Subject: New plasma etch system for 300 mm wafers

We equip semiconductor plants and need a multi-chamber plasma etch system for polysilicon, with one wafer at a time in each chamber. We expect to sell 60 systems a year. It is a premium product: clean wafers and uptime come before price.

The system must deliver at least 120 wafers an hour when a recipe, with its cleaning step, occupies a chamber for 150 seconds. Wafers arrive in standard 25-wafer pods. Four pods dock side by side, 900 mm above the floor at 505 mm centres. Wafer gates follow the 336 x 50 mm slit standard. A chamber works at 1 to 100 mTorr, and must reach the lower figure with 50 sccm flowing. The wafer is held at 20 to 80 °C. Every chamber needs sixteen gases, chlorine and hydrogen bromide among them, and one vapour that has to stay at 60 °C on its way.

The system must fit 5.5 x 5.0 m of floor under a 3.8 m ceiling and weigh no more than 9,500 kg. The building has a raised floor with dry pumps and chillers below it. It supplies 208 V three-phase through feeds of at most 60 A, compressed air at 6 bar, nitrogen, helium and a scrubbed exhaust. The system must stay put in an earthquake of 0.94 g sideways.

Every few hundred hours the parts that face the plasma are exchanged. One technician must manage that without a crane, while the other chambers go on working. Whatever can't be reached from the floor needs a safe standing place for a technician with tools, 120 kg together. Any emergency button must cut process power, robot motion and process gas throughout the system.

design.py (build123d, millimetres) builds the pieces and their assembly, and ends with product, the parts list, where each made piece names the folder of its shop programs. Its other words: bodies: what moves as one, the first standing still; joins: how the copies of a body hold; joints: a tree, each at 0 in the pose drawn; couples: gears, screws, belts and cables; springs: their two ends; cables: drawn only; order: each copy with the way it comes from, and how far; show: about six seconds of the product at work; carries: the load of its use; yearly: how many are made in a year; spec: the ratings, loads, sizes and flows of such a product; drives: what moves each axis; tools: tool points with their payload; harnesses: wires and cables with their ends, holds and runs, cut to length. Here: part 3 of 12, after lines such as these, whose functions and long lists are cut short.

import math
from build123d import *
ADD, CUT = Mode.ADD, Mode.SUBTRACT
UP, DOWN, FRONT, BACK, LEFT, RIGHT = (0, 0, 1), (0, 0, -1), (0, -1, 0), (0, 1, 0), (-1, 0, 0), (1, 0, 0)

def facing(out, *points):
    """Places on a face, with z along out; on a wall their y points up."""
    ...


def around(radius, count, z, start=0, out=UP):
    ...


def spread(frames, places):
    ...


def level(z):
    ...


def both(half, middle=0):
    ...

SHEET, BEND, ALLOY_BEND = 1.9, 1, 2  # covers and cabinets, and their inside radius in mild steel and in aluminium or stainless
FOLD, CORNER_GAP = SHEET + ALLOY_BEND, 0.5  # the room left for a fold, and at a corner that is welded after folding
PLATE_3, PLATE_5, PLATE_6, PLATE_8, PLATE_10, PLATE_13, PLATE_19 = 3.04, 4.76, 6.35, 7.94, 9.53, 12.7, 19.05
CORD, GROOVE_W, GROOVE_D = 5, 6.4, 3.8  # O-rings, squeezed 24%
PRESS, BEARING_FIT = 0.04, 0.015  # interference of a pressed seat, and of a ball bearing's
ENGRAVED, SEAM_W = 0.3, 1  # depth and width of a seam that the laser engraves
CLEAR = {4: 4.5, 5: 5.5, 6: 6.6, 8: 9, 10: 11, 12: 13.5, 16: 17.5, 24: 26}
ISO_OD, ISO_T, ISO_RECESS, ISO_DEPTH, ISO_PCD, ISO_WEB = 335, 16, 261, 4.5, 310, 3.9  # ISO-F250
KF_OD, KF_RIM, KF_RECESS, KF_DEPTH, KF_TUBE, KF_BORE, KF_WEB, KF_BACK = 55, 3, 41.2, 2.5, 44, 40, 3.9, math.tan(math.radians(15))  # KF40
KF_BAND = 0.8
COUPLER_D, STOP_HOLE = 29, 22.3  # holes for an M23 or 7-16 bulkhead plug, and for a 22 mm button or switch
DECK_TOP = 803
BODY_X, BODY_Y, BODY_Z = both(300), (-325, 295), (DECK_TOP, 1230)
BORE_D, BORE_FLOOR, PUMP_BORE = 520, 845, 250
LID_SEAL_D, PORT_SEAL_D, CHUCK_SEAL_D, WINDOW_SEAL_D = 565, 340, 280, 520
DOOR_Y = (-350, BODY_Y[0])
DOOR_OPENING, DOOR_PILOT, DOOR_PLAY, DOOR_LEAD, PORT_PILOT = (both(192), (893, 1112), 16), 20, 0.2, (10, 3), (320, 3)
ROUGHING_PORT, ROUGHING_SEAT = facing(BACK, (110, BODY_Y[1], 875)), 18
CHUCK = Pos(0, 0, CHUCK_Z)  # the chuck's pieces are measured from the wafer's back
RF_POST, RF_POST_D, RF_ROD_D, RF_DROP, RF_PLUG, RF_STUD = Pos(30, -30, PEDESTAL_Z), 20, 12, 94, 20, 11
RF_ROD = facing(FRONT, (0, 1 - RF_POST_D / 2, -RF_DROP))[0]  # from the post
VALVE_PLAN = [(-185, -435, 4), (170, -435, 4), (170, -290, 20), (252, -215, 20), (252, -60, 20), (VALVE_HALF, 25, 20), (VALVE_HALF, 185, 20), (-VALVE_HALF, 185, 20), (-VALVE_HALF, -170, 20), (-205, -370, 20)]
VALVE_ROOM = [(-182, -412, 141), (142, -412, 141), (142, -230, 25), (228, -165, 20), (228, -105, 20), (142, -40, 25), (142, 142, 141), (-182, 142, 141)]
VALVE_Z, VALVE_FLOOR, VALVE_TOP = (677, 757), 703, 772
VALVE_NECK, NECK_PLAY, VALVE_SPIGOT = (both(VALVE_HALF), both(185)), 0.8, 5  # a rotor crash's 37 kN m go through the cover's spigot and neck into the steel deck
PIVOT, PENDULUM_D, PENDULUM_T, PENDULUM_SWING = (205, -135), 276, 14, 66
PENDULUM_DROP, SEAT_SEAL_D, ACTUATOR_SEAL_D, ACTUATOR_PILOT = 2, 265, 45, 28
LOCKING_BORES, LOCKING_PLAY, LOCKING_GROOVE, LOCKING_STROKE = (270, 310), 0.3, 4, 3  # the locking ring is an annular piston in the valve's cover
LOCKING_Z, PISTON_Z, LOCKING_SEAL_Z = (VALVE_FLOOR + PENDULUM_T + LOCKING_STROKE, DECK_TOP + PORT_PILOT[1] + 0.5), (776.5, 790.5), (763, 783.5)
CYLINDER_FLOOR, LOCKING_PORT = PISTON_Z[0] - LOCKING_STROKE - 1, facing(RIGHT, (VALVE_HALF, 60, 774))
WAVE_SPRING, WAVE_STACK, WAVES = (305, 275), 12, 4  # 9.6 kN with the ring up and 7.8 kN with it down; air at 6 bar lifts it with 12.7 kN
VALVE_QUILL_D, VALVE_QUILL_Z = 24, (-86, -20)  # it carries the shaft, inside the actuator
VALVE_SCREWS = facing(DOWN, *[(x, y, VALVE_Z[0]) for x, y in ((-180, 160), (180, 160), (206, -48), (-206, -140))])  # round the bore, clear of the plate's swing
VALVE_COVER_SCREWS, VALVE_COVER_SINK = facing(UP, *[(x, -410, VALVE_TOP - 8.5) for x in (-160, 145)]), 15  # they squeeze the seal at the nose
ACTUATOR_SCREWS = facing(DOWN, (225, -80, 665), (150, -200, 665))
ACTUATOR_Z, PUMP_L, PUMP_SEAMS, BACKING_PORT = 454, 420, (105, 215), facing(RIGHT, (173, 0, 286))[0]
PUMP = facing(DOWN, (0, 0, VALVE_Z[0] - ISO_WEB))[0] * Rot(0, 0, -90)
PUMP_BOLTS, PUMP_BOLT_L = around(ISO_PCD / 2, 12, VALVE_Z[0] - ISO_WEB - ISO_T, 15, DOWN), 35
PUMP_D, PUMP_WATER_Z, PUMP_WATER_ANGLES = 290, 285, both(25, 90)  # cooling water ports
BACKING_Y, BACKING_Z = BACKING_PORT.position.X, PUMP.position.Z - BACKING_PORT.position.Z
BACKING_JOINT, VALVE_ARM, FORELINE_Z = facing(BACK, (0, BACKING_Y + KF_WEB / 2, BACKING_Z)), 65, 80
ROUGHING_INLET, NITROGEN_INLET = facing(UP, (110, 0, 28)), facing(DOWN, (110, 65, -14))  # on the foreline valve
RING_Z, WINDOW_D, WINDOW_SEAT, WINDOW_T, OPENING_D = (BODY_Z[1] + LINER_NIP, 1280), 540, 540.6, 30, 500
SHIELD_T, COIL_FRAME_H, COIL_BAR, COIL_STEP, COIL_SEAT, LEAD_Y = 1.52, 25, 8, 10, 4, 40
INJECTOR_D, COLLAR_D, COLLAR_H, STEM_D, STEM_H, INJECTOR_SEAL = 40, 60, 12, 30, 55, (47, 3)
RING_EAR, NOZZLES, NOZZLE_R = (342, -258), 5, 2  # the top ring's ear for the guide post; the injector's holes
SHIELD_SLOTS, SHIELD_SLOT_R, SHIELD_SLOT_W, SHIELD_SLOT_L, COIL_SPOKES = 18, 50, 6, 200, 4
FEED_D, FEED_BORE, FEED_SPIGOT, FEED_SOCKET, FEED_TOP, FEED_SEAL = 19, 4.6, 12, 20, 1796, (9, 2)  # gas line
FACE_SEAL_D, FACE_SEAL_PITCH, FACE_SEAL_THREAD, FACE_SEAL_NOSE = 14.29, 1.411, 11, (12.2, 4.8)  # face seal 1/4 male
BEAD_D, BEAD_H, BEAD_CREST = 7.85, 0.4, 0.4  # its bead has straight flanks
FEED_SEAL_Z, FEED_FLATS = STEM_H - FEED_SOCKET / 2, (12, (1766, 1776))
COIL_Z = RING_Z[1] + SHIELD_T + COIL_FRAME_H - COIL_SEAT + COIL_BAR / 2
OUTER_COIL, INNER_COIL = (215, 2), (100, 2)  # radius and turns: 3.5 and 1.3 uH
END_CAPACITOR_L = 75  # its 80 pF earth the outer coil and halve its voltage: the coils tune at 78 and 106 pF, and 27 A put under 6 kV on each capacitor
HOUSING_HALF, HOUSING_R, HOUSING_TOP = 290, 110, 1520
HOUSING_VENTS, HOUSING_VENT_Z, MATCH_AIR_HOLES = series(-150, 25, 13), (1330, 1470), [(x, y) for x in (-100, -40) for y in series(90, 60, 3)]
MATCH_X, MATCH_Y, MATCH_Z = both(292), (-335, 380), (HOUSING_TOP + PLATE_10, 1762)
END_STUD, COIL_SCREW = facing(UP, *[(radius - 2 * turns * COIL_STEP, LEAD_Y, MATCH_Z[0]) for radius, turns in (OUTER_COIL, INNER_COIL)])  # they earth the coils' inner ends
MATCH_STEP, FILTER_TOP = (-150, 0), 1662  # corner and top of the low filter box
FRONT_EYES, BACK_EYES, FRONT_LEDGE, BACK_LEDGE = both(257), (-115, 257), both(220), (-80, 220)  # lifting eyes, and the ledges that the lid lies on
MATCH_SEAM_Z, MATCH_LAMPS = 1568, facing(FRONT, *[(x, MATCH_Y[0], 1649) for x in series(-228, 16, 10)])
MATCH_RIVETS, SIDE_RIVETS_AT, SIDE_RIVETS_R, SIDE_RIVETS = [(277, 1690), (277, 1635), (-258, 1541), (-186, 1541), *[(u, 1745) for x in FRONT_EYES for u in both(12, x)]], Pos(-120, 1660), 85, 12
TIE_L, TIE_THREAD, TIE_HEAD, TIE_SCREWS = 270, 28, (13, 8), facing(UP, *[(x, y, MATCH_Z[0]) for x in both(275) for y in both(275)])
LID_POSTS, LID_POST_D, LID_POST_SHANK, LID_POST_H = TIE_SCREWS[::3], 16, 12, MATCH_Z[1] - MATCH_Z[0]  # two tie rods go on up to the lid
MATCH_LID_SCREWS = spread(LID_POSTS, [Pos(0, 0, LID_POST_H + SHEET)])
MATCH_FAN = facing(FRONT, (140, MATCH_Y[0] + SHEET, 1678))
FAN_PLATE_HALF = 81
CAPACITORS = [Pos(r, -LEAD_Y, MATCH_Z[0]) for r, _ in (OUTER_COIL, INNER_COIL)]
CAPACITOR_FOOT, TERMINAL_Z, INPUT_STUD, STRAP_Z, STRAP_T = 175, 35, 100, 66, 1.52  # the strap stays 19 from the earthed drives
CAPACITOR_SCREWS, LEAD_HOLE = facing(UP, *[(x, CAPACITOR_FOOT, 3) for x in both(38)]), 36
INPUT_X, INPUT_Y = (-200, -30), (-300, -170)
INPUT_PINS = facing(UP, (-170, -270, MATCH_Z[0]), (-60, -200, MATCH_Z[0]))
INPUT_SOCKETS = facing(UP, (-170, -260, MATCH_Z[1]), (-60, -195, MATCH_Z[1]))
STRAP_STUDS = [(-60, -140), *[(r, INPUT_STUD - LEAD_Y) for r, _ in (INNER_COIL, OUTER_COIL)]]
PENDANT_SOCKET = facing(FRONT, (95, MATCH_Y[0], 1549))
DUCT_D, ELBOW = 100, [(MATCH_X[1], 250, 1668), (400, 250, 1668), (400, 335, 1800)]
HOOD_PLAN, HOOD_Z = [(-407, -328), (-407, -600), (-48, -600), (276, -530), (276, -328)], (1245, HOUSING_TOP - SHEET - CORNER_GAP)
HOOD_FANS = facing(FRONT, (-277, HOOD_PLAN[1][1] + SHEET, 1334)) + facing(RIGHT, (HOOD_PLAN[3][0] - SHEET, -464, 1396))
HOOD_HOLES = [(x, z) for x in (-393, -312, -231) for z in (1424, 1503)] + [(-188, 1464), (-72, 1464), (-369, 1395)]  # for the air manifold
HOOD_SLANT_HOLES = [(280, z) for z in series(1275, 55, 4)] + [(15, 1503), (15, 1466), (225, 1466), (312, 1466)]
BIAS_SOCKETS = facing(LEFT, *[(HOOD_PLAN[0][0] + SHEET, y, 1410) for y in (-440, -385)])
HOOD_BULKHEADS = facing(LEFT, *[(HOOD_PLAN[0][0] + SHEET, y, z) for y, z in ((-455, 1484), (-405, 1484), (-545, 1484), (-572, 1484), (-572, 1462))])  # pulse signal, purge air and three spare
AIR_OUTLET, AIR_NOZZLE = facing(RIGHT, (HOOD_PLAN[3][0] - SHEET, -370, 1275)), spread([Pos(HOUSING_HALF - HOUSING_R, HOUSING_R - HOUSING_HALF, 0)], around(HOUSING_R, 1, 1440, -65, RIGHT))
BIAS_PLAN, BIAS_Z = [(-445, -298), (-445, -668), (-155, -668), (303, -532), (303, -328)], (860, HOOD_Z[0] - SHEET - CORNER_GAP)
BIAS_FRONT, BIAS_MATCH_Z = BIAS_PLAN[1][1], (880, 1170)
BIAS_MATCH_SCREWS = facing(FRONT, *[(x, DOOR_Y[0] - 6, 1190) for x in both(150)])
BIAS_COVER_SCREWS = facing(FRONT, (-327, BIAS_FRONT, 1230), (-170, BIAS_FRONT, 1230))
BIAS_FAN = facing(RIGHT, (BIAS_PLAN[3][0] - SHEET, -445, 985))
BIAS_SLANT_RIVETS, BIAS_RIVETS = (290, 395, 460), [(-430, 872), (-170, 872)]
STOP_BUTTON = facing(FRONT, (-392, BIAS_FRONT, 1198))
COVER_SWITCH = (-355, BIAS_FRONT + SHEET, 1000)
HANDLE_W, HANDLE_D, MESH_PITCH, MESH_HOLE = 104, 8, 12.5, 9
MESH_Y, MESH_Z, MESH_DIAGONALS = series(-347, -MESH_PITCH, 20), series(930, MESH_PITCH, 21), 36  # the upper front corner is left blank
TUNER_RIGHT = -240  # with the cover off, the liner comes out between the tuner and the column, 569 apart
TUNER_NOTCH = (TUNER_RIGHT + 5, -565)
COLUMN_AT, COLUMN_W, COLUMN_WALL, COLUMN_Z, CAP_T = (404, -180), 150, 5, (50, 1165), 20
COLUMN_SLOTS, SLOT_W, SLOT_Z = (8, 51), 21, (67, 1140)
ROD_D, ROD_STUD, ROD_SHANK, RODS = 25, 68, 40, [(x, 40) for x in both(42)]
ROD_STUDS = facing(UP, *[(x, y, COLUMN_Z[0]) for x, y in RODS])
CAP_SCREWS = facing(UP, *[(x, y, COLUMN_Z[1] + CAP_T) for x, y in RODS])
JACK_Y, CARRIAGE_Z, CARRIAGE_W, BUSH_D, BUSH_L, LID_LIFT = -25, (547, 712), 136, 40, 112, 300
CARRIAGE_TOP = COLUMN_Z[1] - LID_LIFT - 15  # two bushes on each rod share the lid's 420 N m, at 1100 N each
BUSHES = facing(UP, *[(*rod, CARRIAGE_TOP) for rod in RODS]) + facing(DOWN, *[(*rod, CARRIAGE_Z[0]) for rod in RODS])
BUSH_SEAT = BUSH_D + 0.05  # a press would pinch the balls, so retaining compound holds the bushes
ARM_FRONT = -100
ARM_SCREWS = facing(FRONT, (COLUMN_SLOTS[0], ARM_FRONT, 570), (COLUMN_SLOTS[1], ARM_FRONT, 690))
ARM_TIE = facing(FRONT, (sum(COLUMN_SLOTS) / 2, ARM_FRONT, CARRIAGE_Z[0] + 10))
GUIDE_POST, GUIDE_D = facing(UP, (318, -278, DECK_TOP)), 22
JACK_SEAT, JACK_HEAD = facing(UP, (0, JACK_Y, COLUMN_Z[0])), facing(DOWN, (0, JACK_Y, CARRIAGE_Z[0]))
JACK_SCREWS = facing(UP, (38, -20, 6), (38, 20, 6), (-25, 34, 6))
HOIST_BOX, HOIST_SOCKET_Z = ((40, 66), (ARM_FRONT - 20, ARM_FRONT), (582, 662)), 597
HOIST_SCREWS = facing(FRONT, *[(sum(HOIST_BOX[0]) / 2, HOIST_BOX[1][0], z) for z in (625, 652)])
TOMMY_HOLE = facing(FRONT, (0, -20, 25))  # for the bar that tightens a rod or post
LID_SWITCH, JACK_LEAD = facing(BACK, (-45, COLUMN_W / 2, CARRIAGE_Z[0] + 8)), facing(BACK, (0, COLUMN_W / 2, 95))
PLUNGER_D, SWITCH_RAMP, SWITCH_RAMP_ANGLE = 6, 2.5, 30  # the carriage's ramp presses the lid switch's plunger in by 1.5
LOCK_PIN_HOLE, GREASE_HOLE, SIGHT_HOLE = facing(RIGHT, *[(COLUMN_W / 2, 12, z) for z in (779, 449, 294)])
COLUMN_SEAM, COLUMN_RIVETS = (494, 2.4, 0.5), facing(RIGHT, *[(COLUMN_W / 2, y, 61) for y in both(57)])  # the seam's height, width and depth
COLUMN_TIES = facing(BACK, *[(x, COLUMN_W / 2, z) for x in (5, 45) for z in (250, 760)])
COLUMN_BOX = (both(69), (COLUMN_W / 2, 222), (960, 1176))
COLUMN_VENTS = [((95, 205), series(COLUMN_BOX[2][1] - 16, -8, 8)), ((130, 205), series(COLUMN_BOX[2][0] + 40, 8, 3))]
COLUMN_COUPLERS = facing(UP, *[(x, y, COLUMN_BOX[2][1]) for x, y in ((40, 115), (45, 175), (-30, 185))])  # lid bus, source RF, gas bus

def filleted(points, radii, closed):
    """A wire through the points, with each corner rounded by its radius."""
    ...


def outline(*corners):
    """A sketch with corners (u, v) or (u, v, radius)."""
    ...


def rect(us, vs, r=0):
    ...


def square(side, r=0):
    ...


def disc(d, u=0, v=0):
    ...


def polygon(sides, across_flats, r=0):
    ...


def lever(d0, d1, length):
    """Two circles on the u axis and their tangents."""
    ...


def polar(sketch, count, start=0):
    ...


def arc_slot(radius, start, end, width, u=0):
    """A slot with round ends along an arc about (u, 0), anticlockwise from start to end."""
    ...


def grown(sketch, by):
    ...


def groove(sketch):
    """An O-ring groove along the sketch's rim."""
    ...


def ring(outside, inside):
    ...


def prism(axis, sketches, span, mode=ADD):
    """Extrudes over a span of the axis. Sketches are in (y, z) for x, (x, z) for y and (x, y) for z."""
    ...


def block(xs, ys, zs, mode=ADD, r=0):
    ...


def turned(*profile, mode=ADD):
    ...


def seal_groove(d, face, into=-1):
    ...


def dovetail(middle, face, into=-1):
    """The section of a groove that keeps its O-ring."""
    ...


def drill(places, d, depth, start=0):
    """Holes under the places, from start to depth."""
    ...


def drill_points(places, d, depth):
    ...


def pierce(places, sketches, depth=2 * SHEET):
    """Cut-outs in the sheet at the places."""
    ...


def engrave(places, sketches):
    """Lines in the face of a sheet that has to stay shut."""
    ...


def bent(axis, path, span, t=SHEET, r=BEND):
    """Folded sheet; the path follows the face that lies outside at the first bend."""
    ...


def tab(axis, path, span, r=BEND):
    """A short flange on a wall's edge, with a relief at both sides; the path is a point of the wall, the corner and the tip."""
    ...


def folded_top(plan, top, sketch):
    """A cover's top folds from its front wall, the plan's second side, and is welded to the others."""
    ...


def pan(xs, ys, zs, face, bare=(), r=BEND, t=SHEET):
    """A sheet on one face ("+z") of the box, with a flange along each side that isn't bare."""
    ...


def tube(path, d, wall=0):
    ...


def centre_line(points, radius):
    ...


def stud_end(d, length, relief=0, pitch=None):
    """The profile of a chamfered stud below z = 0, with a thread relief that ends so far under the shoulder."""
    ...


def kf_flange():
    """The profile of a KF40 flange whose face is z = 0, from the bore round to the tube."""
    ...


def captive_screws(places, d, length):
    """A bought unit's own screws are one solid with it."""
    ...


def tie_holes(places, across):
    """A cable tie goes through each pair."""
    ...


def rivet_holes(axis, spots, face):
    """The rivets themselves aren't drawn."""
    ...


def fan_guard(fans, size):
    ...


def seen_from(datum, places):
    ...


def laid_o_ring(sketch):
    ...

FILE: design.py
# ---------------------------------------------------------------- Pendulum valve and turbo pump
def valve_seal_line():
    return grown(outline(*VALVE_ROOM), 10)


def actuator_groove():
    return Pos(*PIVOT) * ring(*both(GROOVE_W, ACTUATOR_SEAL_D)[::-1])


def valve_spigot():
    return grown(outline(*VALVE_ROOM), -0.15)


def locking_cylinder():
    """The cover's stepped bore from below, with a lead-in for each of the locking ring's seals."""
    (sleeve, piston), top = (d / 2 for d in LOCKING_BORES), DECK_TOP + PORT_PILOT[1]
    return [(sleeve, VALVE_Z[1] - VALVE_SPIGOT), (sleeve, CYLINDER_FLOOR - 4), (sleeve + 1.5, CYLINDER_FLOOR), (piston, CYLINDER_FLOOR), (piston, top - 4), (piston + 1.5, top)]


def make_valve_body():
    with BuildPart() as body:
        prism("z", outline(*VALVE_PLAN), VALVE_Z)
        prism("z", outline(*VALVE_ROOM), (VALVE_FLOOR, VALVE_Z[1]), CUT)
        prism("z", groove(valve_seal_line()), (VALVE_Z[1] - GROOVE_D, VALVE_Z[1]), CUT)
        prism("z", [disc(PUMP_BORE), disc(ACTUATOR_PILOT, *PIVOT)], VALVE_Z, CUT)
        prism("z", actuator_groove(), (VALVE_Z[0], VALVE_Z[0] + GROOVE_D), CUT)
        turned(*dovetail(SEAT_SEAL_D / 2, VALVE_FLOOR), mode=CUT)
        prism("z", disc(ISO_RECESS), (VALVE_Z[0], VALVE_Z[0] + ISO_DEPTH), CUT)  # ISO-F250
        drill(PUMP_BOLTS, 10, 40)
        drill(VALVE_SCREWS, CLEAR[12], 80)
        drill(VALVE_COVER_SCREWS, 8, 26)
        drill(ACTUATOR_SCREWS, 6, 30)
    return body.part


def make_valve_cover():
    bore = locking_cylinder()
    with BuildPart() as cover:
        prism("z", outline(*VALVE_PLAN), (VALVE_Z[1], VALVE_TOP))
        block(*VALVE_NECK, (VALVE_TOP, DECK_TOP), r=20)
        prism("z", disc(PORT_PILOT[0] - 0.2), (DECK_TOP, DECK_TOP + PORT_PILOT[1]))
        prism("z", valve_spigot(), (VALVE_Z[1] - VALVE_SPIGOT, VALVE_Z[1]))
        turned((0, bore[0][1]), *bore, (0, bore[-1][1]), mode=CUT)
        drill(LOCKING_PORT, 8, 10)
        drill(LOCKING_PORT, 6, 78)
        seal_groove(PORT_SEAL_D, DECK_TOP)
        drill(VALVE_SCREWS, CLEAR[12], 130)
        drill(VALVE_COVER_SCREWS, CLEAR[8], 10)
        drill(VALVE_COVER_SCREWS, VALVE_COVER_SINK, 0, -10)
    return cover.part


def make_valve_seal():
    return laid_o_ring(valve_seal_line())


def drive_flats(tight=0):
    return disc(18 - tight) & rect(both(10), both(7))


def make_pendulum_plate():
    """It swings to throttle. To shut, the actuator lets it down onto the seat seal, and the locking ring presses it home all round."""
    reach, span = math.hypot(*PIVOT), (0, PENDULUM_T)
    with BuildPart() as plate:
        prism("z", lever(38, 70, reach), span)
        prism("z", disc(PENDULUM_D, reach), span)
        fillet(plate.edges().filter_by(Axis.Z).filter_by_position(Axis.X, 50, reach), 30)
        prism("z", drive_flats(PRESS), span, CUT)
    return plate.part


def locking_ring_profile():
    """The outside from the foot up: sleeve, piston, and the skirt that shields the spring."""
    (foot, top), (low, high), (sleeve, piston) = LOCKING_Z, PISTON_Z, ((d - LOCKING_PLAY) / 2 for d in LOCKING_BORES)
    skirt = WAVE_SPRING[1] / 2 - 1
    return [(sleeve - 0.5, foot), (sleeve, foot + 1), (sleeve, low), (piston, low), (piston, high), (skirt, high), (skirt, top)]


def locking_ring_grooves():
    return [[(r, z) for r, span in ((d / 2, zs), (d / 2 - LOCKING_GROOVE, zs[::-1])) for z in span] for d, middle in zip(LOCKING_BORES, LOCKING_SEAL_Z) for zs in [both(GROOVE_W / 2, middle)]]


def locking_ring_vents():
    """They pump out the spring's room."""
    return around(WAVE_SPRING[1] / 2, WAVES, (PISTON_Z[1] + LOCKING_Z[1]) / 2, 0, RIGHT)


def make_locking_ring():
    """Air holds it up. Vented, it bears on the plate over the seat seal with 4.9 kN: the spring's force, less 1.8 kN of room air and 1.1 kN of friction."""
    with BuildPart() as piston:
        turned((PUMP_BORE / 2, LOCKING_Z[0]), *locking_ring_profile(), (PUMP_BORE / 2, LOCKING_Z[1]))
        for section in locking_ring_grooves():
            turned(*section, mode=CUT)
        drill(locking_ring_vents(), 3, 15)
    return piston.part


def make_locking_spring():
    """The nested turns are one solid."""
    high, half = LOCKING_Z[1] - PISTON_Z[1], 90
    with BuildPart() as spring:
        prism("z", ring(*WAVE_SPRING), (0, high))
        for k in range(2 * WAVES):
            face, apex = ((high, WAVE_STACK), (0, high - WAVE_STACK))[k % 2]
            plane = Plane.YZ.rotated((0, 0, 180 / WAVES * k))
            extrude(plane * outline((-half, face), (0, apex, 600), (half, face)), WAVE_SPRING[0], plane.z_dir, mode=CUT)
    return spring.part


def make_valve_actuator():
    """Its flange O-ring, squeezed into the valve body's groove, is one solid with it."""
    with BuildPart() as case:
        block((162, 248), (-270, -95), (ACTUATOR_Z, 665), r=4)
        prism("z", outline((138, -215), (245, -215), (245, -65), (170, -65), (170, -185), (138, -185)), (665, VALVE_Z[0]))
        prism("z", disc(ACTUATOR_PILOT - 0.1, *PIVOT), (VALVE_Z[0], VALVE_FLOOR - 3))
        prism("z", Pos(*PIVOT) * ring(ACTUATOR_SEAL_D + CORD, ACTUATOR_SEAL_D - CORD), (VALVE_Z[0], VALVE_Z[0] + GROOVE_D))
        prism("z", disc(VALVE_QUILL_D + 0.1, *PIVOT), (VALVE_FLOOR + VALVE_QUILL_Z[0], VALVE_FLOOR + PENDULUM_DROP + VALVE_QUILL_Z[1]), CUT)
        prism("z", disc(20.1, *PIVOT), (VALVE_FLOOR - 80, VALVE_FLOOR), CUT)
        prism("y", [rect((195, 225), (530, 545), 3), rect((215, 235), (475, 505), 3)], (-276, -270))  # sockets
        captive_screws(ACTUATOR_SCREWS, 6, 25)
    return case.part


def make_valve_quill():
    with BuildPart() as quill:
        prism("z", disc(VALVE_QUILL_D), VALVE_QUILL_Z)
        prism("z", disc(20.1), (-80, 0), CUT)
    return quill.part


def make_valve_shaft():
    with BuildPart() as shaft:
        prism("z", disc(20), (-80, 0))
        prism("z", drive_flats(), (0, PENDULUM_T))
    return shaft.part


def make_centring_ring():
    lip = ISO_RECESS / 2 - 0.15
    with BuildPart() as centring:
        turned((lip - 3, -2), (lip, -2), (lip, 0), (lip + 9, 0), (lip + 9, ISO_WEB), (lip, ISO_WEB), (lip, ISO_WEB + 2), (lip - 3, ISO_WEB + 2))
    return centring.part


def make_turbo_pump():
    """Of the splinter screen in its inlet only the spokes are drawn."""
    with BuildPart() as case:
        turned((129.5, ISO_DEPTH), (ISO_RECESS / 2, ISO_DEPTH), (ISO_RECESS / 2, 0), (ISO_OD / 2, 0), (ISO_OD / 2, ISO_T), (135, ISO_T), (135, 45), (PUMP_D / 2, 60), (PUMP_D / 2, PUMP_L), (0, PUMP_L), (0, 210), (129.5, 210))
        captive_screws(seen_from(PUMP, PUMP_BOLTS), 10, PUMP_BOLT_L)  # its mounting kit
        revolve(BACKING_PORT * (Plane.XZ * outline((0, 0), (27.5, 0), (27.5, -3), (22.25, -4.4), (22.25, -43), (0, -43))), Axis(BACKING_PORT))  # KF40 flange; the dry pump stands under the floor
        drill([BACKING_PORT], 41.2, 73)
        prism("z", disc(24, 114), (210, BACKING_PORT.position.Z), CUT)
        prism("z", disc(40.2), (210, 300), CUT)
        for z in PUMP_SEAMS:
            prism("z", ring(PUMP_D + 2, PUMP_D - 4), both(1.5, z), CUT)
        prism("z", [disc(20), *polar(rect((8, ISO_RECESS / 2), both(0.5)), 12)], (ISO_DEPTH + 1, ISO_DEPTH + 3))
    return case.part


def make_turbo_rotor():
    with BuildPart() as rotor:
        turned((0, 14), (52, 14), (52, 110), (120, 120), (120, 205), (20, 205), (20, 300), (0, 300))
        with Locations(*[Rot(0, 0, 30 * k + 15 * row) * Pos(87, 0, 30 + 45 * row) * Rot(40, 0, 0) for row in range(2) for k in range(12)]):
            Box(78, 28, 1.5)  # the first rows of blades
    return rotor.part


def make_backing_ring():
    bore, lip, half = KF_BORE / 2 - 0.5, KF_RECESS / 2 - 0.1, KF_WEB / 2
    with BuildPart() as centring:
        turned((bore, -4), (lip, -4), (lip, -half), (26.6, -half, 1.5), (26.6, half, 1.5), (lip, half), (lip, 4), (bore, 4))
    return centring.part


def make_backing_clamp():
    """A split ring of V section, sprung over both flanges. Its band, lugs and screw are one solid."""
    (lip, high), (root, low) = ((r, KF_WEB / 2 + KF_RIM + KF_BACK * (KF_OD / 2 - r)) for r in (KF_TUBE / 2 + 1.5, KF_OD / 2 + 2))
    half = [(root + KF_BAND, low + KF_BAND), (lip, high + KF_BAND), (lip, high), (root, low)]
    with BuildPart() as clamp:
        turned(*half, *[(r, -z) for r, z in half[::-1]])
        block((-root - 2, 0), both(1), both(8), CUT)
        prism("z", [rect((-root - 9, -root), both(0.8, y)) for y in both(3)], both(4))  # lugs
        prism("y", disc(7, -root - 5), (3.8, 6.5))
        prism("y", disc(4, -root - 5), (-6, 3.8))
    return clamp.part


def make_foreline_valve():
    """The backing poppet stands open, and those for roughing and venting shut; none is drawn."""
    inlet, rough, outlet = facing(BACK, (0, -VALVE_ARM, 0))[0], ROUGHING_INLET[0].position, FORELINE_Z - BACKING_Z
    with BuildPart() as valve:
        block((-32, rough.X + 25), both(32), (-32, rough.Z), r=6)
        revolve(inlet * (Plane.XZ * outline(*kf_flange(), (KF_TUBE / 2, 40), (KF_BORE / 2, 40))), Axis(inlet))
        prism("z", [disc(58), disc(46, 58)], (rough.Z, 125))  # solenoids
        prism("y", disc(28, rough.X), (32, 85))  # vent valve
        prism("y", disc(32, rough.X - 40), (32, 92))  # Pirani gauge and atmosphere switch, on the chamber's side
        turned(*[(r, outlet + z) for r, z in kf_flange()], (KF_TUBE / 2, -32), (KF_BORE / 2, -32))  # the dry pump's line is clamped to this KF40 flange
        prism("z", disc(KF_BORE), (-32, 22), CUT)
        prism("y", disc(KF_BORE - 2), (-VALVE_ARM, 0), CUT)
        drill(ROUGHING_INLET, 30, ROUGHING_SEAT)
    return valve.part


# ---------------------------------------------------------------- Lid, source and match
def make_top_ring():
    ledge, (left, right), (front, back) = RING_Z[1] - WINDOW_T, BODY_X, BODY_Y
    with BuildPart() as top:
        prism("z", outline(*[(x, y, 10) for x, y in ((left, front), (RING_EAR[0], front), RING_EAR, (right, RING_EAR[1]), (right, back), (left, back))]), RING_Z)
        prism("z", disc(OPENING_D), RING_Z, CUT)
        prism("z", disc(WINDOW_SEAT), (ledge, RING_Z[1]), CUT)
        seal_groove(WINDOW_SEAL_D, ledge)
        drill(TIE_SCREWS, 8, TIE_L + 6)
        drill(GUIDE_POST, GUIDE_D + 0.5, 0, -500)
    return top.part


def make_window():
    with BuildPart() as window:
        prism("z", ring(WINDOW_D, INJECTOR_D), (-WINDOW_T, 0))
    return window.part


def make_gas_injector():
    (bore, cord), tip, nose, socket = INJECTOR_SEAL, -WINDOW_T - 8, INJECTOR_D / 2 - 0.3, FEED_SPIGOT / 2
    seal = [(bore / 2 - 0.5, 0), (bore / 2 - 0.5, 0.76 * cord), (bore / 2 + cord + 0.5, 0.76 * cord), (bore / 2 + cord + 0.5, 0)]
    with BuildPart() as injector:
        turned((0, tip), (nose, tip, 4), (nose, 0), *seal, (COLLAR_D / 2, 0), (COLLAR_D / 2, COLLAR_H), (STEM_D / 2, COLLAR_H), (STEM_D / 2, STEM_H, 2),
               (socket + 1, STEM_H), (socket, STEM_H - 2), (socket, STEM_H - FEED_SOCKET), (2.75, STEM_H - FEED_SOCKET), (2.75, tip + 8), (0, tip + 8))
        prism("z", polar(disc(1, NOZZLE_R), NOZZLES), (tip, tip + 8), CUT)
    return injector.part


def gas_line_profile():
    """A piston seal plugs into the injector, the match floor keeps the shoulder down, and the hose's nut goes on a face seal 1/4 male."""
    (root, cord), (nose, nose_l), spigot, foot = FEED_SEAL, FACE_SEAL_NOSE, FEED_SPIGOT / 2 - 0.05, STEM_H - FEED_SOCKET + 1
    (low, high), shoulder, top = both(0.7 * cord, FEED_SEAL_Z), HOUSING_TOP - RING_Z[1] - 0.3, FEED_TOP - RING_Z[1]
    return [(spigot - 0.5, foot), (spigot, foot + 1), (spigot, low), (root / 2, low), (root / 2, high), (spigot, high), (spigot, STEM_H), (FEED_D / 2, STEM_H), (FEED_D / 2, shoulder),
            (FACE_SEAL_D / 2, shoulder), (FACE_SEAL_D / 2, top - nose_l), (nose / 2, top - nose_l), (nose / 2, top - BEAD_H),
            (BEAD_D / 2 + 0.8, top - BEAD_H), *[(r, top) for r in both(BEAD_CREST / 2, BEAD_D / 2)[::-1]]]


def make_gas_line():
    skin, (across, span) = gas_line_profile(), FEED_FLATS
    crest, top = skin[-1]
    with BuildPart() as line:
        turned(*skin, (FEED_BORE / 2, top - (crest - FEED_BORE / 2) * math.tan(math.radians(30))), (FEED_BORE / 2, skin[0][1]))
        prism("z", [rect(both(FEED_D), both(2, y)) for y in both(across / 2 + 2)], [z - RING_Z[1] for z in span], CUT)  # spanner flats
    return line.part


def housing_plan():
    return square(2 * HOUSING_HALF, HOUSING_R)


def make_slotted_shield():
    with BuildPart() as shield:
        prism("z", housing_plan() - disc(COLLAR_D + 1), (0, SHIELD_T))  # the tie rods clamp its rim between the coil housing and the top ring's bare face
        prism("z", polar(Pos(SHIELD_SLOT_R, 0) * lever(SHIELD_SLOT_W, SHIELD_SLOT_W, SHIELD_SLOT_L), SHIELD_SLOTS), (0, SHIELD_T), CUT)  # the slots stop circling current
    return shield.part


def coil_seats():
    """Grooves in which the turns of both coils cross the frame's spokes."""
    turns = [r for radius, count in (OUTER_COIL, INNER_COIL) for r in range(radius, coil_end(radius, count), -2 * COIL_STEP)]
    return [arc_slot(r, 20, 160, COIL_BAR + 0.6) for r in turns] + [arc_slot(r - COIL_STEP, 195, 345, COIL_BAR + 0.6, -COIL_STEP) for r in turns]


def make_coil_frame():
    with BuildPart() as frame:
        prism("z", [ring(2 * (HOUSING_HALF - 5.5), OPENING_D), ring(90, STEM_D + 1)], (0, COIL_FRAME_H))
        prism("z", polar(rect((35, 260), both(12)), COIL_SPOKES, 45), (0, COIL_FRAME_H))
        fillet([e for e in frame.edges().filter_by(Axis.Z) if abs(e.center().Y) > 1], 10)
        prism("z", coil_seats(), (COIL_FRAME_H - COIL_SEAT, COIL_FRAME_H), CUT)
        prism("z", disc(COLLAR_D + 1), (0, COLLAR_H - SHIELD_T), CUT)  # holds the injector down
    return frame.part


def coil_end(radius, turns):
    return radius - 2 * turns * COIL_STEP

def coil_path(radius, turns, short=0):
    """Half circles of falling radius, between a feed lead and an earth lead, which ends so far short of the match floor."""
    floor, end = HOUSING_TOP - COIL_Z, coil_end(radius, turns)
    edges = list(filleted([(radius, -LEAD_Y, floor + PLATE_10 + TERMINAL_Z), (radius, -LEAD_Y, 0), (radius, 0, 0)], [20] * 3, False).edges())
    for r in range(radius, end, -2 * COIL_STEP):
        edges.append(Edge.make_three_point_arc((r, 0), (0, r), (-r, 0)))
        edges.append(Edge.make_three_point_arc((-r, 0), (-COIL_STEP, COIL_STEP - r), (r - 2 * COIL_STEP, 0)))
    edges += filleted([(end, 0, 0), (end, LEAD_Y, 0), (end, LEAD_Y, floor - short)], [20] * 3, False).edges()
    return Wire(edges)


def flat_coil(path):
    """Square bar, cooled by the hood's fans."""
    sweep(Pos(path.position_at(0)) * square(COIL_BAR), path)


def make_outer_coil():
    with BuildPart() as coil:
        flat_coil(coil_path(*OUTER_COIL, END_CAPACITOR_L))
    return coil.part


def make_inner_coil():
    path = coil_path(*INNER_COIL)
    with BuildPart() as coil:
        flat_coil(path)
        drill([Pos(path.position_at(1))], 4, 15)
        drill_points([Pos(path.position_at(1))], 4, 15)
    return coil.part


def coil_housing_shell():
    h = HOUSING_HALF
    with BuildPart() as housing:
        bent("z", [(-0.2, h), (-h, h), (-h, -h), (h, -h), (h, h), (0.2, h)], (RING_Z[1] + SHIELD_T, HOUSING_TOP), PLATE_5, HOUSING_R - PLATE_5)
        prism("y", [rect(both(6, x), HOUSING_VENT_Z) for x in HOUSING_VENTS], (-h, 10 - h), CUT)  # cooling air from the hood
    return housing.part


def make_coil_housing():
    with BuildPart() as housing:
        add(coil_housing_shell())
        drill(AIR_NOZZLE, 5, PLATE_6)
    return housing.part


def make_match_floor():
    span, coils = (HOUSING_TOP, MATCH_Z[0]), (OUTER_COIL, INNER_COIL)
    with BuildPart() as floor:
        block(MATCH_X, MATCH_Y, span, r=FOLD)
        prism("z", [disc(LEAD_HOLE, r, -LEAD_Y) for r, _ in coils], span, CUT)
        drill([COIL_SCREW], CLEAR[4], PLATE_10)
        drill([END_STUD], 8, PLATE_10)
        prism("z", [disc(math.ceil(FACE_SEAL_D) + 1), *[disc(40, *hole) for hole in MATCH_AIR_HOLES]], span, CUT)  # gas line and cooling air
        drill(TIE_SCREWS, CLEAR[8], PLATE_10)
        drill(LID_POSTS, LID_POST_SHANK + 0.5, PLATE_10)
        drill(INPUT_PINS, 10.3, PLATE_10)
        drill(spread(CAPACITORS, CAPACITOR_SCREWS), 5, PLATE_13)
    return floor.part


def make_tie_rod():
    d, high = TIE_HEAD
    with BuildPart() as rod:
        turned((0, -TIE_L), (4, -TIE_L), (4, 0), (d / 2, 0), (d / 2, high), (0, high))
        prism("z", disc(2 * d) - polygon(6, 10), (2, high), CUT)
    return rod.part


def make_lid_post():
    r, shank, neck = LID_POST_D / 2, LID_POST_SHANK / 2, TIE_THREAD - TIE_L
    with BuildPart() as post:
        turned(*[(u, v + neck) for u, v in stud_end(8, TIE_THREAD)], (shank, neck), (shank, 0), (r, 0), (r, LID_POST_H), (0, LID_POST_H))
        drill([level(LID_POST_H)], 4, 12)
        drill([level(LID_POST_H - 50) * TOMMY_HOLE[0]], 5, 40)
    return post.part


def lifting_eyes(xs, ys):
    top = MATCH_Z[1]
    prism("y", [outline((x - 24, top), (x + 24, top), (x + 16, top + 36, 15), (x - 16, top + 36, 15)) - disc(16, x, top + 18) for x in xs], ys)


def make_match_front():
    """Its left wall goes on round the low filter box."""
    (left, right), (front, back), (floor, top), (x, y) = MATCH_X, MATCH_Y, MATCH_Z, MATCH_STEP
    with BuildPart() as wall:
        bent("z", [(left, y), (left, front), (right, front), (right, y)], MATCH_Z, r=ALLOY_BEND)
        bent("z", [(left, y), (left, back), (x, back)], (floor, FILTER_TOP - SHEET - CORNER_GAP), r=ALLOY_BEND)
        tab("y", [(left, FILTER_TOP - 10), (left, FILTER_TOP), (x, FILTER_TOP)], (y + 2, back - FOLD - 2), ALLOY_BEND)
        block((left + FOLD + 2, x), (y + 2, back), (FILTER_TOP - SHEET, FILTER_TOP))
        drill(TIE_SCREWS[1:2], 16, 0, -140)
        tab("x", [(front, top - 10), (front, top), (front + 24, top)], FRONT_LEDGE, ALLOY_BEND)
        lifting_eyes(FRONT_EYES, (front, front + SHEET))
        fan_guard(MATCH_FAN, 120)
        drill(PENDANT_SOCKET, COUPLER_D, SHEET)
        drill(MATCH_LAMPS, 5, SHEET)
        engrave(facing(FRONT, (0, front, MATCH_SEAM_Z)), [rect(both(280), both(SEAM_W / 2))])
        engrave(spread(MATCH_FAN, [level(SHEET)]), polar(rect(both(FAN_PLATE_HALF - 8), both(SEAM_W / 2, FAN_PLATE_HALF)), 4)[1:])  # seam of the fan's plate
        rivet_holes("y", MATCH_RIVETS, front)
        prism("x", [SIDE_RIVETS_AT * hole for hole in polar(disc(6, SIDE_RIVETS_R), SIDE_RIVETS)], (left, left + SHEET), CUT)
    return wall.part


def make_match_back():
    (left, right), back, top, (x, y) = MATCH_X, MATCH_Y[1], MATCH_Z[1], MATCH_STEP
    with BuildPart() as wall:
        bent("z", [(right, y), (right, back), (x, back), (x, y), (left + SHEET, y)], MATCH_Z, r=ALLOY_BEND)
        tab("x", [(back, top - 10), (back, top), (back - 24, top)], BACK_LEDGE, ALLOY_BEND)
        lifting_eyes(BACK_EYES, (back - SHEET, back))
        prism("x", disc(DUCT_D - 4, *ELBOW[0][1:]), (right - SHEET, right), CUT)
    return wall.part


def make_match_lid():
    (left, right), (front, back), (x, y) = MATCH_X, (MATCH_Y[0] + 2.5, MATCH_Y[1] - 2.5), MATCH_STEP
    with BuildPart() as lid:
        prism("z", outline((left, front, 2), (right, front, 2), (right, back, 2), (x, back, 2), (x, y, 2), (left, y, 2)), (MATCH_Z[1], MATCH_Z[1] + SHEET))
        drill(MATCH_LID_SCREWS, CLEAR[4], SHEET)
        drill(INPUT_SOCKETS, 34, 0, -SHEET)
        drill([Pos(0, 0, MATCH_Z[1])], math.ceil(FACE_SEAL_D) + 1, 0, -SHEET)
    return lid.part


def match_handle_path():
    half = HANDLE_W / 2
    return centre_line([(-half, 0, 0), (-half, -24, 0), (-half, -24, -38), (half, -24, -38), (half, -24, 0), (half, 0, 0)], 2 * HANDLE_D)


def make_match_handle():
    with BuildPart() as handle:
        tube(match_handle_path(), HANDLE_D)
    return handle.part


def cover_switch(place):
    """A unit's interlock switch, with its plunger pressed in by the cover at the place."""
    extrude(place * level(-6) * rect(both(10), both(15)), amount=-30)
    extrude(place * disc(8), amount=-6)


def strap_terminal(x, y):
    block(both(15, x), both(10, y), (TERMINAL_Z, STRAP_Z))
    prism("z", disc(6, x, y), (STRAP_Z, STRAP_Z + 5))


def make_match_input():
    (x, y), lamps = STRAP_STUDS[0], seen_from(level(MATCH_Z[0]), MATCH_LAMPS)
    with BuildPart() as unit:
        block(INPUT_X, INPUT_Y, (0, MATCH_Z[1] - MATCH_Z[0]), r=4)
        block((lamps[0].position.X - 10, lamps[-1].position.X + 10), (MATCH_Y[0] + SHEET, INPUT_Y[0] + 10), both(10, lamps[0].position.Z))  # the screened lamp panel shuts the holes in the match's front
        pierce(lamps, [ring(5, 3)], SHEET + 1)
        prism("y", disc(24, x, STRAP_Z - 16), (INPUT_Y[1], y))
        strap_terminal(x, y)
        prism("y", disc(70, x - 90, STRAP_Z - 16), (INPUT_Y[1], y + 90))  # load capacitor, from the strap to earth
        block((x - 90, x), both(10, y), both(2, STRAP_Z - 16))
        cover_switch(Pos(INPUT_X[1] + 10, INPUT_Y[0] + 25, MATCH_Z[1] - MATCH_Z[0]))
        prism("z", [disc(10, pin.position.X, pin.position.Y) for pin in INPUT_PINS], (-9, 0))
    return unit.part


def make_rf_strap():
    (x, y), _, (far, lane), half = *STRAP_STUDS, 11
    with BuildPart() as strap:
        prism("z", outline((x - half, y - half, 8), (x + half, y - half, 8), (x + half, lane - half, 20), (far + half, lane - half, 8), (far + half, lane + half, 8), (x - half, lane + half, 42)), (0, STRAP_T))
        prism("z", [disc(6.2, *stud) for stud in STRAP_STUDS], (0, STRAP_T), CUT)
    return strap.part


def make_tuning_capacitor():
    with BuildPart() as unit:
        block(both(15), both(15), both(15, TERMINAL_Z))
        prism("y", disc(55, 0, TERMINAL_Z), (15, INPUT_STUD + 10))
        prism("y", disc(30, 0, TERMINAL_Z), (INPUT_STUD + 10, 130))  # insulating coupling
        block(both(30), (130, 220), (0, 70))  # stepper drive
        block(both(45), both(15, CAPACITOR_FOOT), (0, 3))
        captive_screws(CAPACITOR_SCREWS, 5, 12)
        strap_terminal(0, INPUT_STUD)
        prism("z", square(COIL_BAR + 0.1), (0, TERMINAL_Z), CUT)
    return unit.part


def make_end_capacitor():
    """The coil's end is soldered into its cup."""
    cup, bore = -END_CAPACITOR_L, COIL_BAR / math.sqrt(2) + 0.05
    with BuildPart() as unit:
        turned((0, 9), (4, 9), (4, 0), (25, 0), (25, cup + 10), (9, cup + 10), (9, cup - 12), (bore, cup - 12), (bore, cup), (0, cup))
    return unit.part


def make_duct_elbow():
    start, corner, end = (Vector(p) - Vector(ELBOW[0]) for p in ELBOW)
    back, onward = (start - corner).normalized(), (end - corner).normalized()
    gore = DUCT_D * math.tan(math.radians(15))  # three mitres of 30 degrees
    path = Wire.make_polygon([start, corner + back * (DUCT_D - gore), corner + (back + onward) * gore, corner + onward * (DUCT_D - gore), end], close=False)
    with BuildPart() as elbow:
        sweep(Plane.YZ * ring(DUCT_D, DUCT_D - 4), path, transition=Transition.RIGHT)
    return elbow.part


def make_hood():
    front, crease = HOOD_PLAN[1][1], Vector(HOOD_PLAN[2])
    slant = (Vector(HOOD_PLAN[3]) - crease).normalized()
    with BuildPart() as hood:
        bent("z", HOOD_PLAN, HOOD_Z, r=ALLOY_BEND)
        folded_top(HOOD_PLAN, HOUSING_TOP, outline(*[(x, min(y, MATCH_Y[0] - 3), FOLD) for x, y in HOOD_PLAN]))
        pierce(BIAS_SOCKETS, [disc(34)])
        pierce(AIR_OUTLET, [disc(22)])
        fan_guard(HOOD_FANS, 120)
        pierce(HOOD_BULKHEADS, [disc(12)])
        engrave(facing(FRONT, (crease.X - 12, front, 0)), [rect(both(SEAM_W / 2), (HOOD_Z[0] + 12, HOUSING_TOP - 14))])
        drill(facing(FRONT, *[(x, front, z) for x, z in HOOD_HOLES]), CLEAR[4], SHEET)
        drill(facing((slant.Y, -slant.X, 0), *[crease + slant * u + (0, 0, z) for u, z in HOOD_SLANT_HOLES]), CLEAR[4], SHEET + 1, -1)
    return hood.part


# ---------------------------------------------------------------- Bias match and its cover
def make_bias_match():
    with BuildPart() as unit:
        block((-400, 200), (-520, DOOR_Y[0]), BIAS_MATCH_Z)
        block(both(200), (DOOR_Y[0] - 6, DOOR_Y[0]), (BIAS_MATCH_Z[1], 1205))
        block((-345, -160), (BIAS_FRONT + SHEET, -520), (BIAS_MATCH_Z[0], 1240))  # clamp supply and heater filters
        block((HOOD_PLAN[0][0] + SHEET, TUNER_RIGHT), (-520, -330), (BIAS_MATCH_Z[1], 1500))  # tuner
        block(BODY_X, (DOOR_Y[0], -330), (BIAS_MATCH_Z[1], 1500), CUT)
        block((TUNER_RIGHT, AIR_OUTLET[0].position.X), both(15, AIR_OUTLET[0].position.Y), both(15, AIR_OUTLET[0].position.Z))  # air manifold
        drill(spread([CHUCK * RF_POST], [RF_ROD]), RF_ROD_D, 0, -360)  # louvred socket, which floats 2 mm
        cover_switch(facing(FRONT, COVER_SWITCH)[0])
        captive_screws(BIAS_MATCH_SCREWS, 8, 20)
        drill(BIAS_COVER_SCREWS, 5, 14)
    return unit.part


def bias_cover_top():
    notch = HOOD_PLAN[0][0] + SHEET  # the tuner rises into the hood
    return outline(*[(x, y, FOLD) for x, y in BIAS_PLAN[:4]], BIAS_PLAN[4], (TUNER_NOTCH[0], BIAS_PLAN[4][1]), (*TUNER_NOTCH, 5), (notch, TUNER_NOTCH[1]), (notch, BIAS_PLAN[0][1]))


def make_bias_cover():
    left, crease = BIAS_PLAN[0][0], Vector(*BIAS_PLAN[2], BIAS_COVER_SCREWS[0].position.Z)
    slant = (Vector(BIAS_PLAN[3]) - Vector(BIAS_PLAN[2])).normalized()
    mesh = [Pos(y, z) * square(MESH_HOLE) for i, y in enumerate(MESH_Y) for j, z in enumerate(MESH_Z) if i + j < MESH_DIAGONALS]
    with BuildPart() as cover:
        bent("z", BIAS_PLAN, BIAS_Z, r=ALLOY_BEND)
        folded_top(BIAS_PLAN, HOOD_Z[0], bias_cover_top())
        fan_guard(BIAS_FAN, 80)
        drill(BIAS_COVER_SCREWS, CLEAR[5], SHEET)
        drill(STOP_BUTTON, STOP_HOLE, SHEET)
        rivet_holes("y", BIAS_RIVETS, BIAS_FRONT)
        pierce(facing((slant.Y, -slant.X, 0), *[crease + slant * u for u in BIAS_SLANT_RIVETS]), [disc(5)])
        prism("x", mesh, (left, left + SHEET), CUT)
    return cover.part


def cover_handle_path():
    half = HANDLE_W / 2
    return centre_line([(-half, 0, 0), (-half, 0, 48), (half, 0, 48), (half, 0, 0)], 2 * HANDLE_D)


def make_cover_handle():
    with BuildPart() as handle:
        tube(cover_handle_path(), HANDLE_D)
    return handle.part


def make_stop_button():
    with BuildPart() as body:
        turned((0, -45), (11, -45), (11, 0), (33, 0), (36, 42), (33, 42), (30.5, 3), (14.5, 3), (14.5, 11), (9.1, 11), (9.1, -1), (0, -1))
    return body.part


def make_stop_button_head():
    with BuildPart() as head:
        turned((0, 4), (9, 4), (9, 20), (22, 20), (22, 39, 9), (0, 39))
    return head.part


def make_stop_button_nut():
    with BuildPart() as nut:
        prism("z", ring(29, 22), (-SHEET - 6, -SHEET))
    return nut.part


# ---------------------------------------------------------------- Lid lift
def column_spigot():
    return square(COLUMN_W - 2 * COLUMN_WALL - 0.4, 4) - square(COLUMN_W - 24, 8)


def make_column_foot():
    with BuildPart() as foot:
        prism("z", square(COLUMN_W, 6), (0, COLUMN_Z[0]))
        prism("z", column_spigot(), (COLUMN_Z[0], COLUMN_Z[0] + 5))
        drill(ROD_STUDS, 16.5, COLUMN_Z[0])
        drill(spread(JACK_SEAT, JACK_SCREWS), 6, 24)
    return foot.part


def make_column():
    seam, wide, deep = COLUMN_SEAM
    with BuildPart() as column:
        prism("z", square(COLUMN_W, 6) - square(COLUMN_W - 2 * COLUMN_WALL, 1), COLUMN_Z)
        prism("y", [rect(both(SLOT_W / 2, x), SLOT_Z, 7) for x in COLUMN_SLOTS], (-COLUMN_W / 2, 0), CUT)
        drill(LID_SWITCH, 12, COLUMN_WALL)
        drill(JACK_LEAD, 50, COLUMN_WALL)
        drill([LOCK_PIN_HOLE], 16, COLUMN_WALL)
        drill([GREASE_HOLE], 10, COLUMN_WALL)
        drill(COLUMN_RIVETS, 5, COLUMN_WALL)
        block(both(deep, COLUMN_W / 2), both(COLUMN_W), both(wide / 2, seam), CUT)
        pierce([SIGHT_HOLE], [rect(both(12), both(18), 4)], COLUMN_WALL)
        drill(tie_holes(COLUMN_TIES, RIGHT), 6, COLUMN_WALL)
    return column.part


def make_column_cap():
    with BuildPart() as cap:
        prism("z", square(COLUMN_W, 6), (COLUMN_Z[1], COLUMN_Z[1] + CAP_T))
        prism("z", column_spigot(), (COLUMN_Z[1] - 5, COLUMN_Z[1]))
        drill(CAP_SCREWS, CLEAR[10], CAP_T)
    return cap.part


def make_guide_rod():
    length = COLUMN_Z[1] - COLUMN_Z[0]
    with BuildPart() as rod:
        turned(*stud_end(16, ROD_STUD, ROD_SHANK), (ROD_D / 2, 0), (ROD_D / 2, length - 2), (ROD_D / 2 - 1, length), (5, length), (5, length - 24), (0, length - 24))
        drill(TOMMY_HOLE, 8, 40)
    return rod.part


def make_lift_carriage():
    back, foot, rise = CARRIAGE_W / 2, CARRIAGE_Z[0], SWITCH_RAMP / math.tan(math.radians(SWITCH_RAMP_ANGLE))
    with BuildPart() as carriage:
        prism("z", square(CARRIAGE_W, 6), (CARRIAGE_Z[0], CARRIAGE_TOP))
        prism("z", [disc(ROD_D + 3, *rod) for rod in RODS], (CARRIAGE_Z[0], CARRIAGE_TOP), CUT)
        prism("x", outline((back - SWITCH_RAMP, foot), (back, foot), (back, foot + rise)), both(back), CUT)
        drill(BUSHES, BUSH_SEAT, BUSH_L)
        drill(JACK_HEAD, 12, 28)
        drill(ARM_SCREWS, 12, 62)
    return carriage.part


def make_ball_bush():
    with BuildPart() as bush:
        prism("z", ring(BUSH_D, ROD_D + 0.04), (-BUSH_L, 0))
    return bush.part


def actuator_case(length):
    with BuildPart() as case:
        block((-58, 26), both(24), (0, 60), r=12)
        prism("z", disc(40, -36), (60, 170))  # motor
        turned((0, 0), (19, 0), (19, length), (12.6, length), (12.6, 100), (0, 100))
        block((-40, 48), (-30, 44), (0, 6), r=6)
        captive_screws(JACK_SCREWS, 6, 20)
    return case.part


def actuator_rod(shoulder, run_out=0):
    with BuildPart() as rod:
        turned((0, 100 + run_out), (12.5, 100 + run_out), (12.5, shoulder), (6, shoulder), (6, shoulder + 20), (0, shoulder + 20))
        prism("z", polygon(6, 27), (shoulder - 15, shoulder))  # the stud swivels on the rod
    return rod.part


def make_lift_actuator():
    return actuator_case(475)


def make_lift_actuator_rod():
    return actuator_rod(CARRIAGE_Z[0] - COLUMN_Z[0])


def lift_arm_section():
    """An extrusion; its two ribs reach the carriage through the column's slots."""
    wall, back, face = HOUSING_HALF - COLUMN_AT[0], -COLUMN_W / 2 - 3, -CARRIAGE_W / 2
    ribs = [corner for x in COLUMN_SLOTS[::-1] for left, right in [both(SLOT_W / 2 - 1.5, x)] for corner in ((right, back, 1), (right, face, 1), (left, face, 1), (left, back, 1))]
    return [(wall, ARM_FRONT, 2), (66, ARM_FRONT, 2), (66, back, 2), *ribs, (wall + 14, back, 10), (wall + 14, 130, 2), (wall, 130, 1)]


def make_lift_arm():
    with BuildPart() as arm:
        prism("z", outline(*lift_arm_section()), CARRIAGE_Z)
        drill(ARM_SCREWS, CLEAR[12], 40)
        drill(tie_holes(ARM_TIE, RIGHT), 5, 23)
        drill(HOIST_SCREWS, 4, 34)
    return arm.part


def make_hoist_buttons():
    (_, side), ys, _ = HOIST_BOX
    with BuildPart() as unit:
        block(*HOIST_BOX, r=3)
        prism("x", [disc(12, sum(ys) / 2, screw.position.Z) for screw in HOIST_SCREWS], (side, side + 3))  # up and down
        captive_screws(HOIST_SCREWS, 4, 30)
    return unit.part


def make_lid_switch():
    r, tip = PLUNGER_D / 2, (CARRIAGE_W - COLUMN_W) / 2
    with BuildPart() as switch:
        prism("z", disc(12), (-COLUMN_WALL, 35))
        prism("z", polygon(6, 17), (0, 4))
        turned((0, tip), (r, tip, r - 0.5), (r, 0), (0, 0))  # plunger, as the carriage presses it in
    return switch.part


def make_column_box():
    (left, right), (front, back), (low, top) = COLUMN_BOX
    with BuildPart() as cover:
        pan((left + FOLD, right), (front, back), (low, top), "+y", ("-z", "-x"), ALLOY_BEND)
        bent("y", [(left, low), (left, top), (left + 20, top)], (front, back - FOLD - 2), r=ALLOY_BEND)  # too deep for a U, so this side folds from the top
        block((left, left + FOLD), (back - SHEET, back), (low, top - FOLD - 2))
        block((left, left + SHEET), (back - FOLD - 2, back - SHEET - 0.3), (low, top - FOLD - 2))
        drill(COLUMN_COUPLERS, COUPLER_D, SHEET)
        prism("x", [rect(span, both(1.5, z)) for span, heights in COLUMN_VENTS for z in heights], (right - SHEET, right), CUT)
    return cover.part


def make_guide_post():
    r = GUIDE_D / 2
    with BuildPart() as post:
        turned(*stud_end(12, 18), (15, 0), (15, 55), (r, 59), (r, 465), (r - 4, 480), (0, 480))
        drill(TOMMY_HOLE, 8, 40)
    return post.part
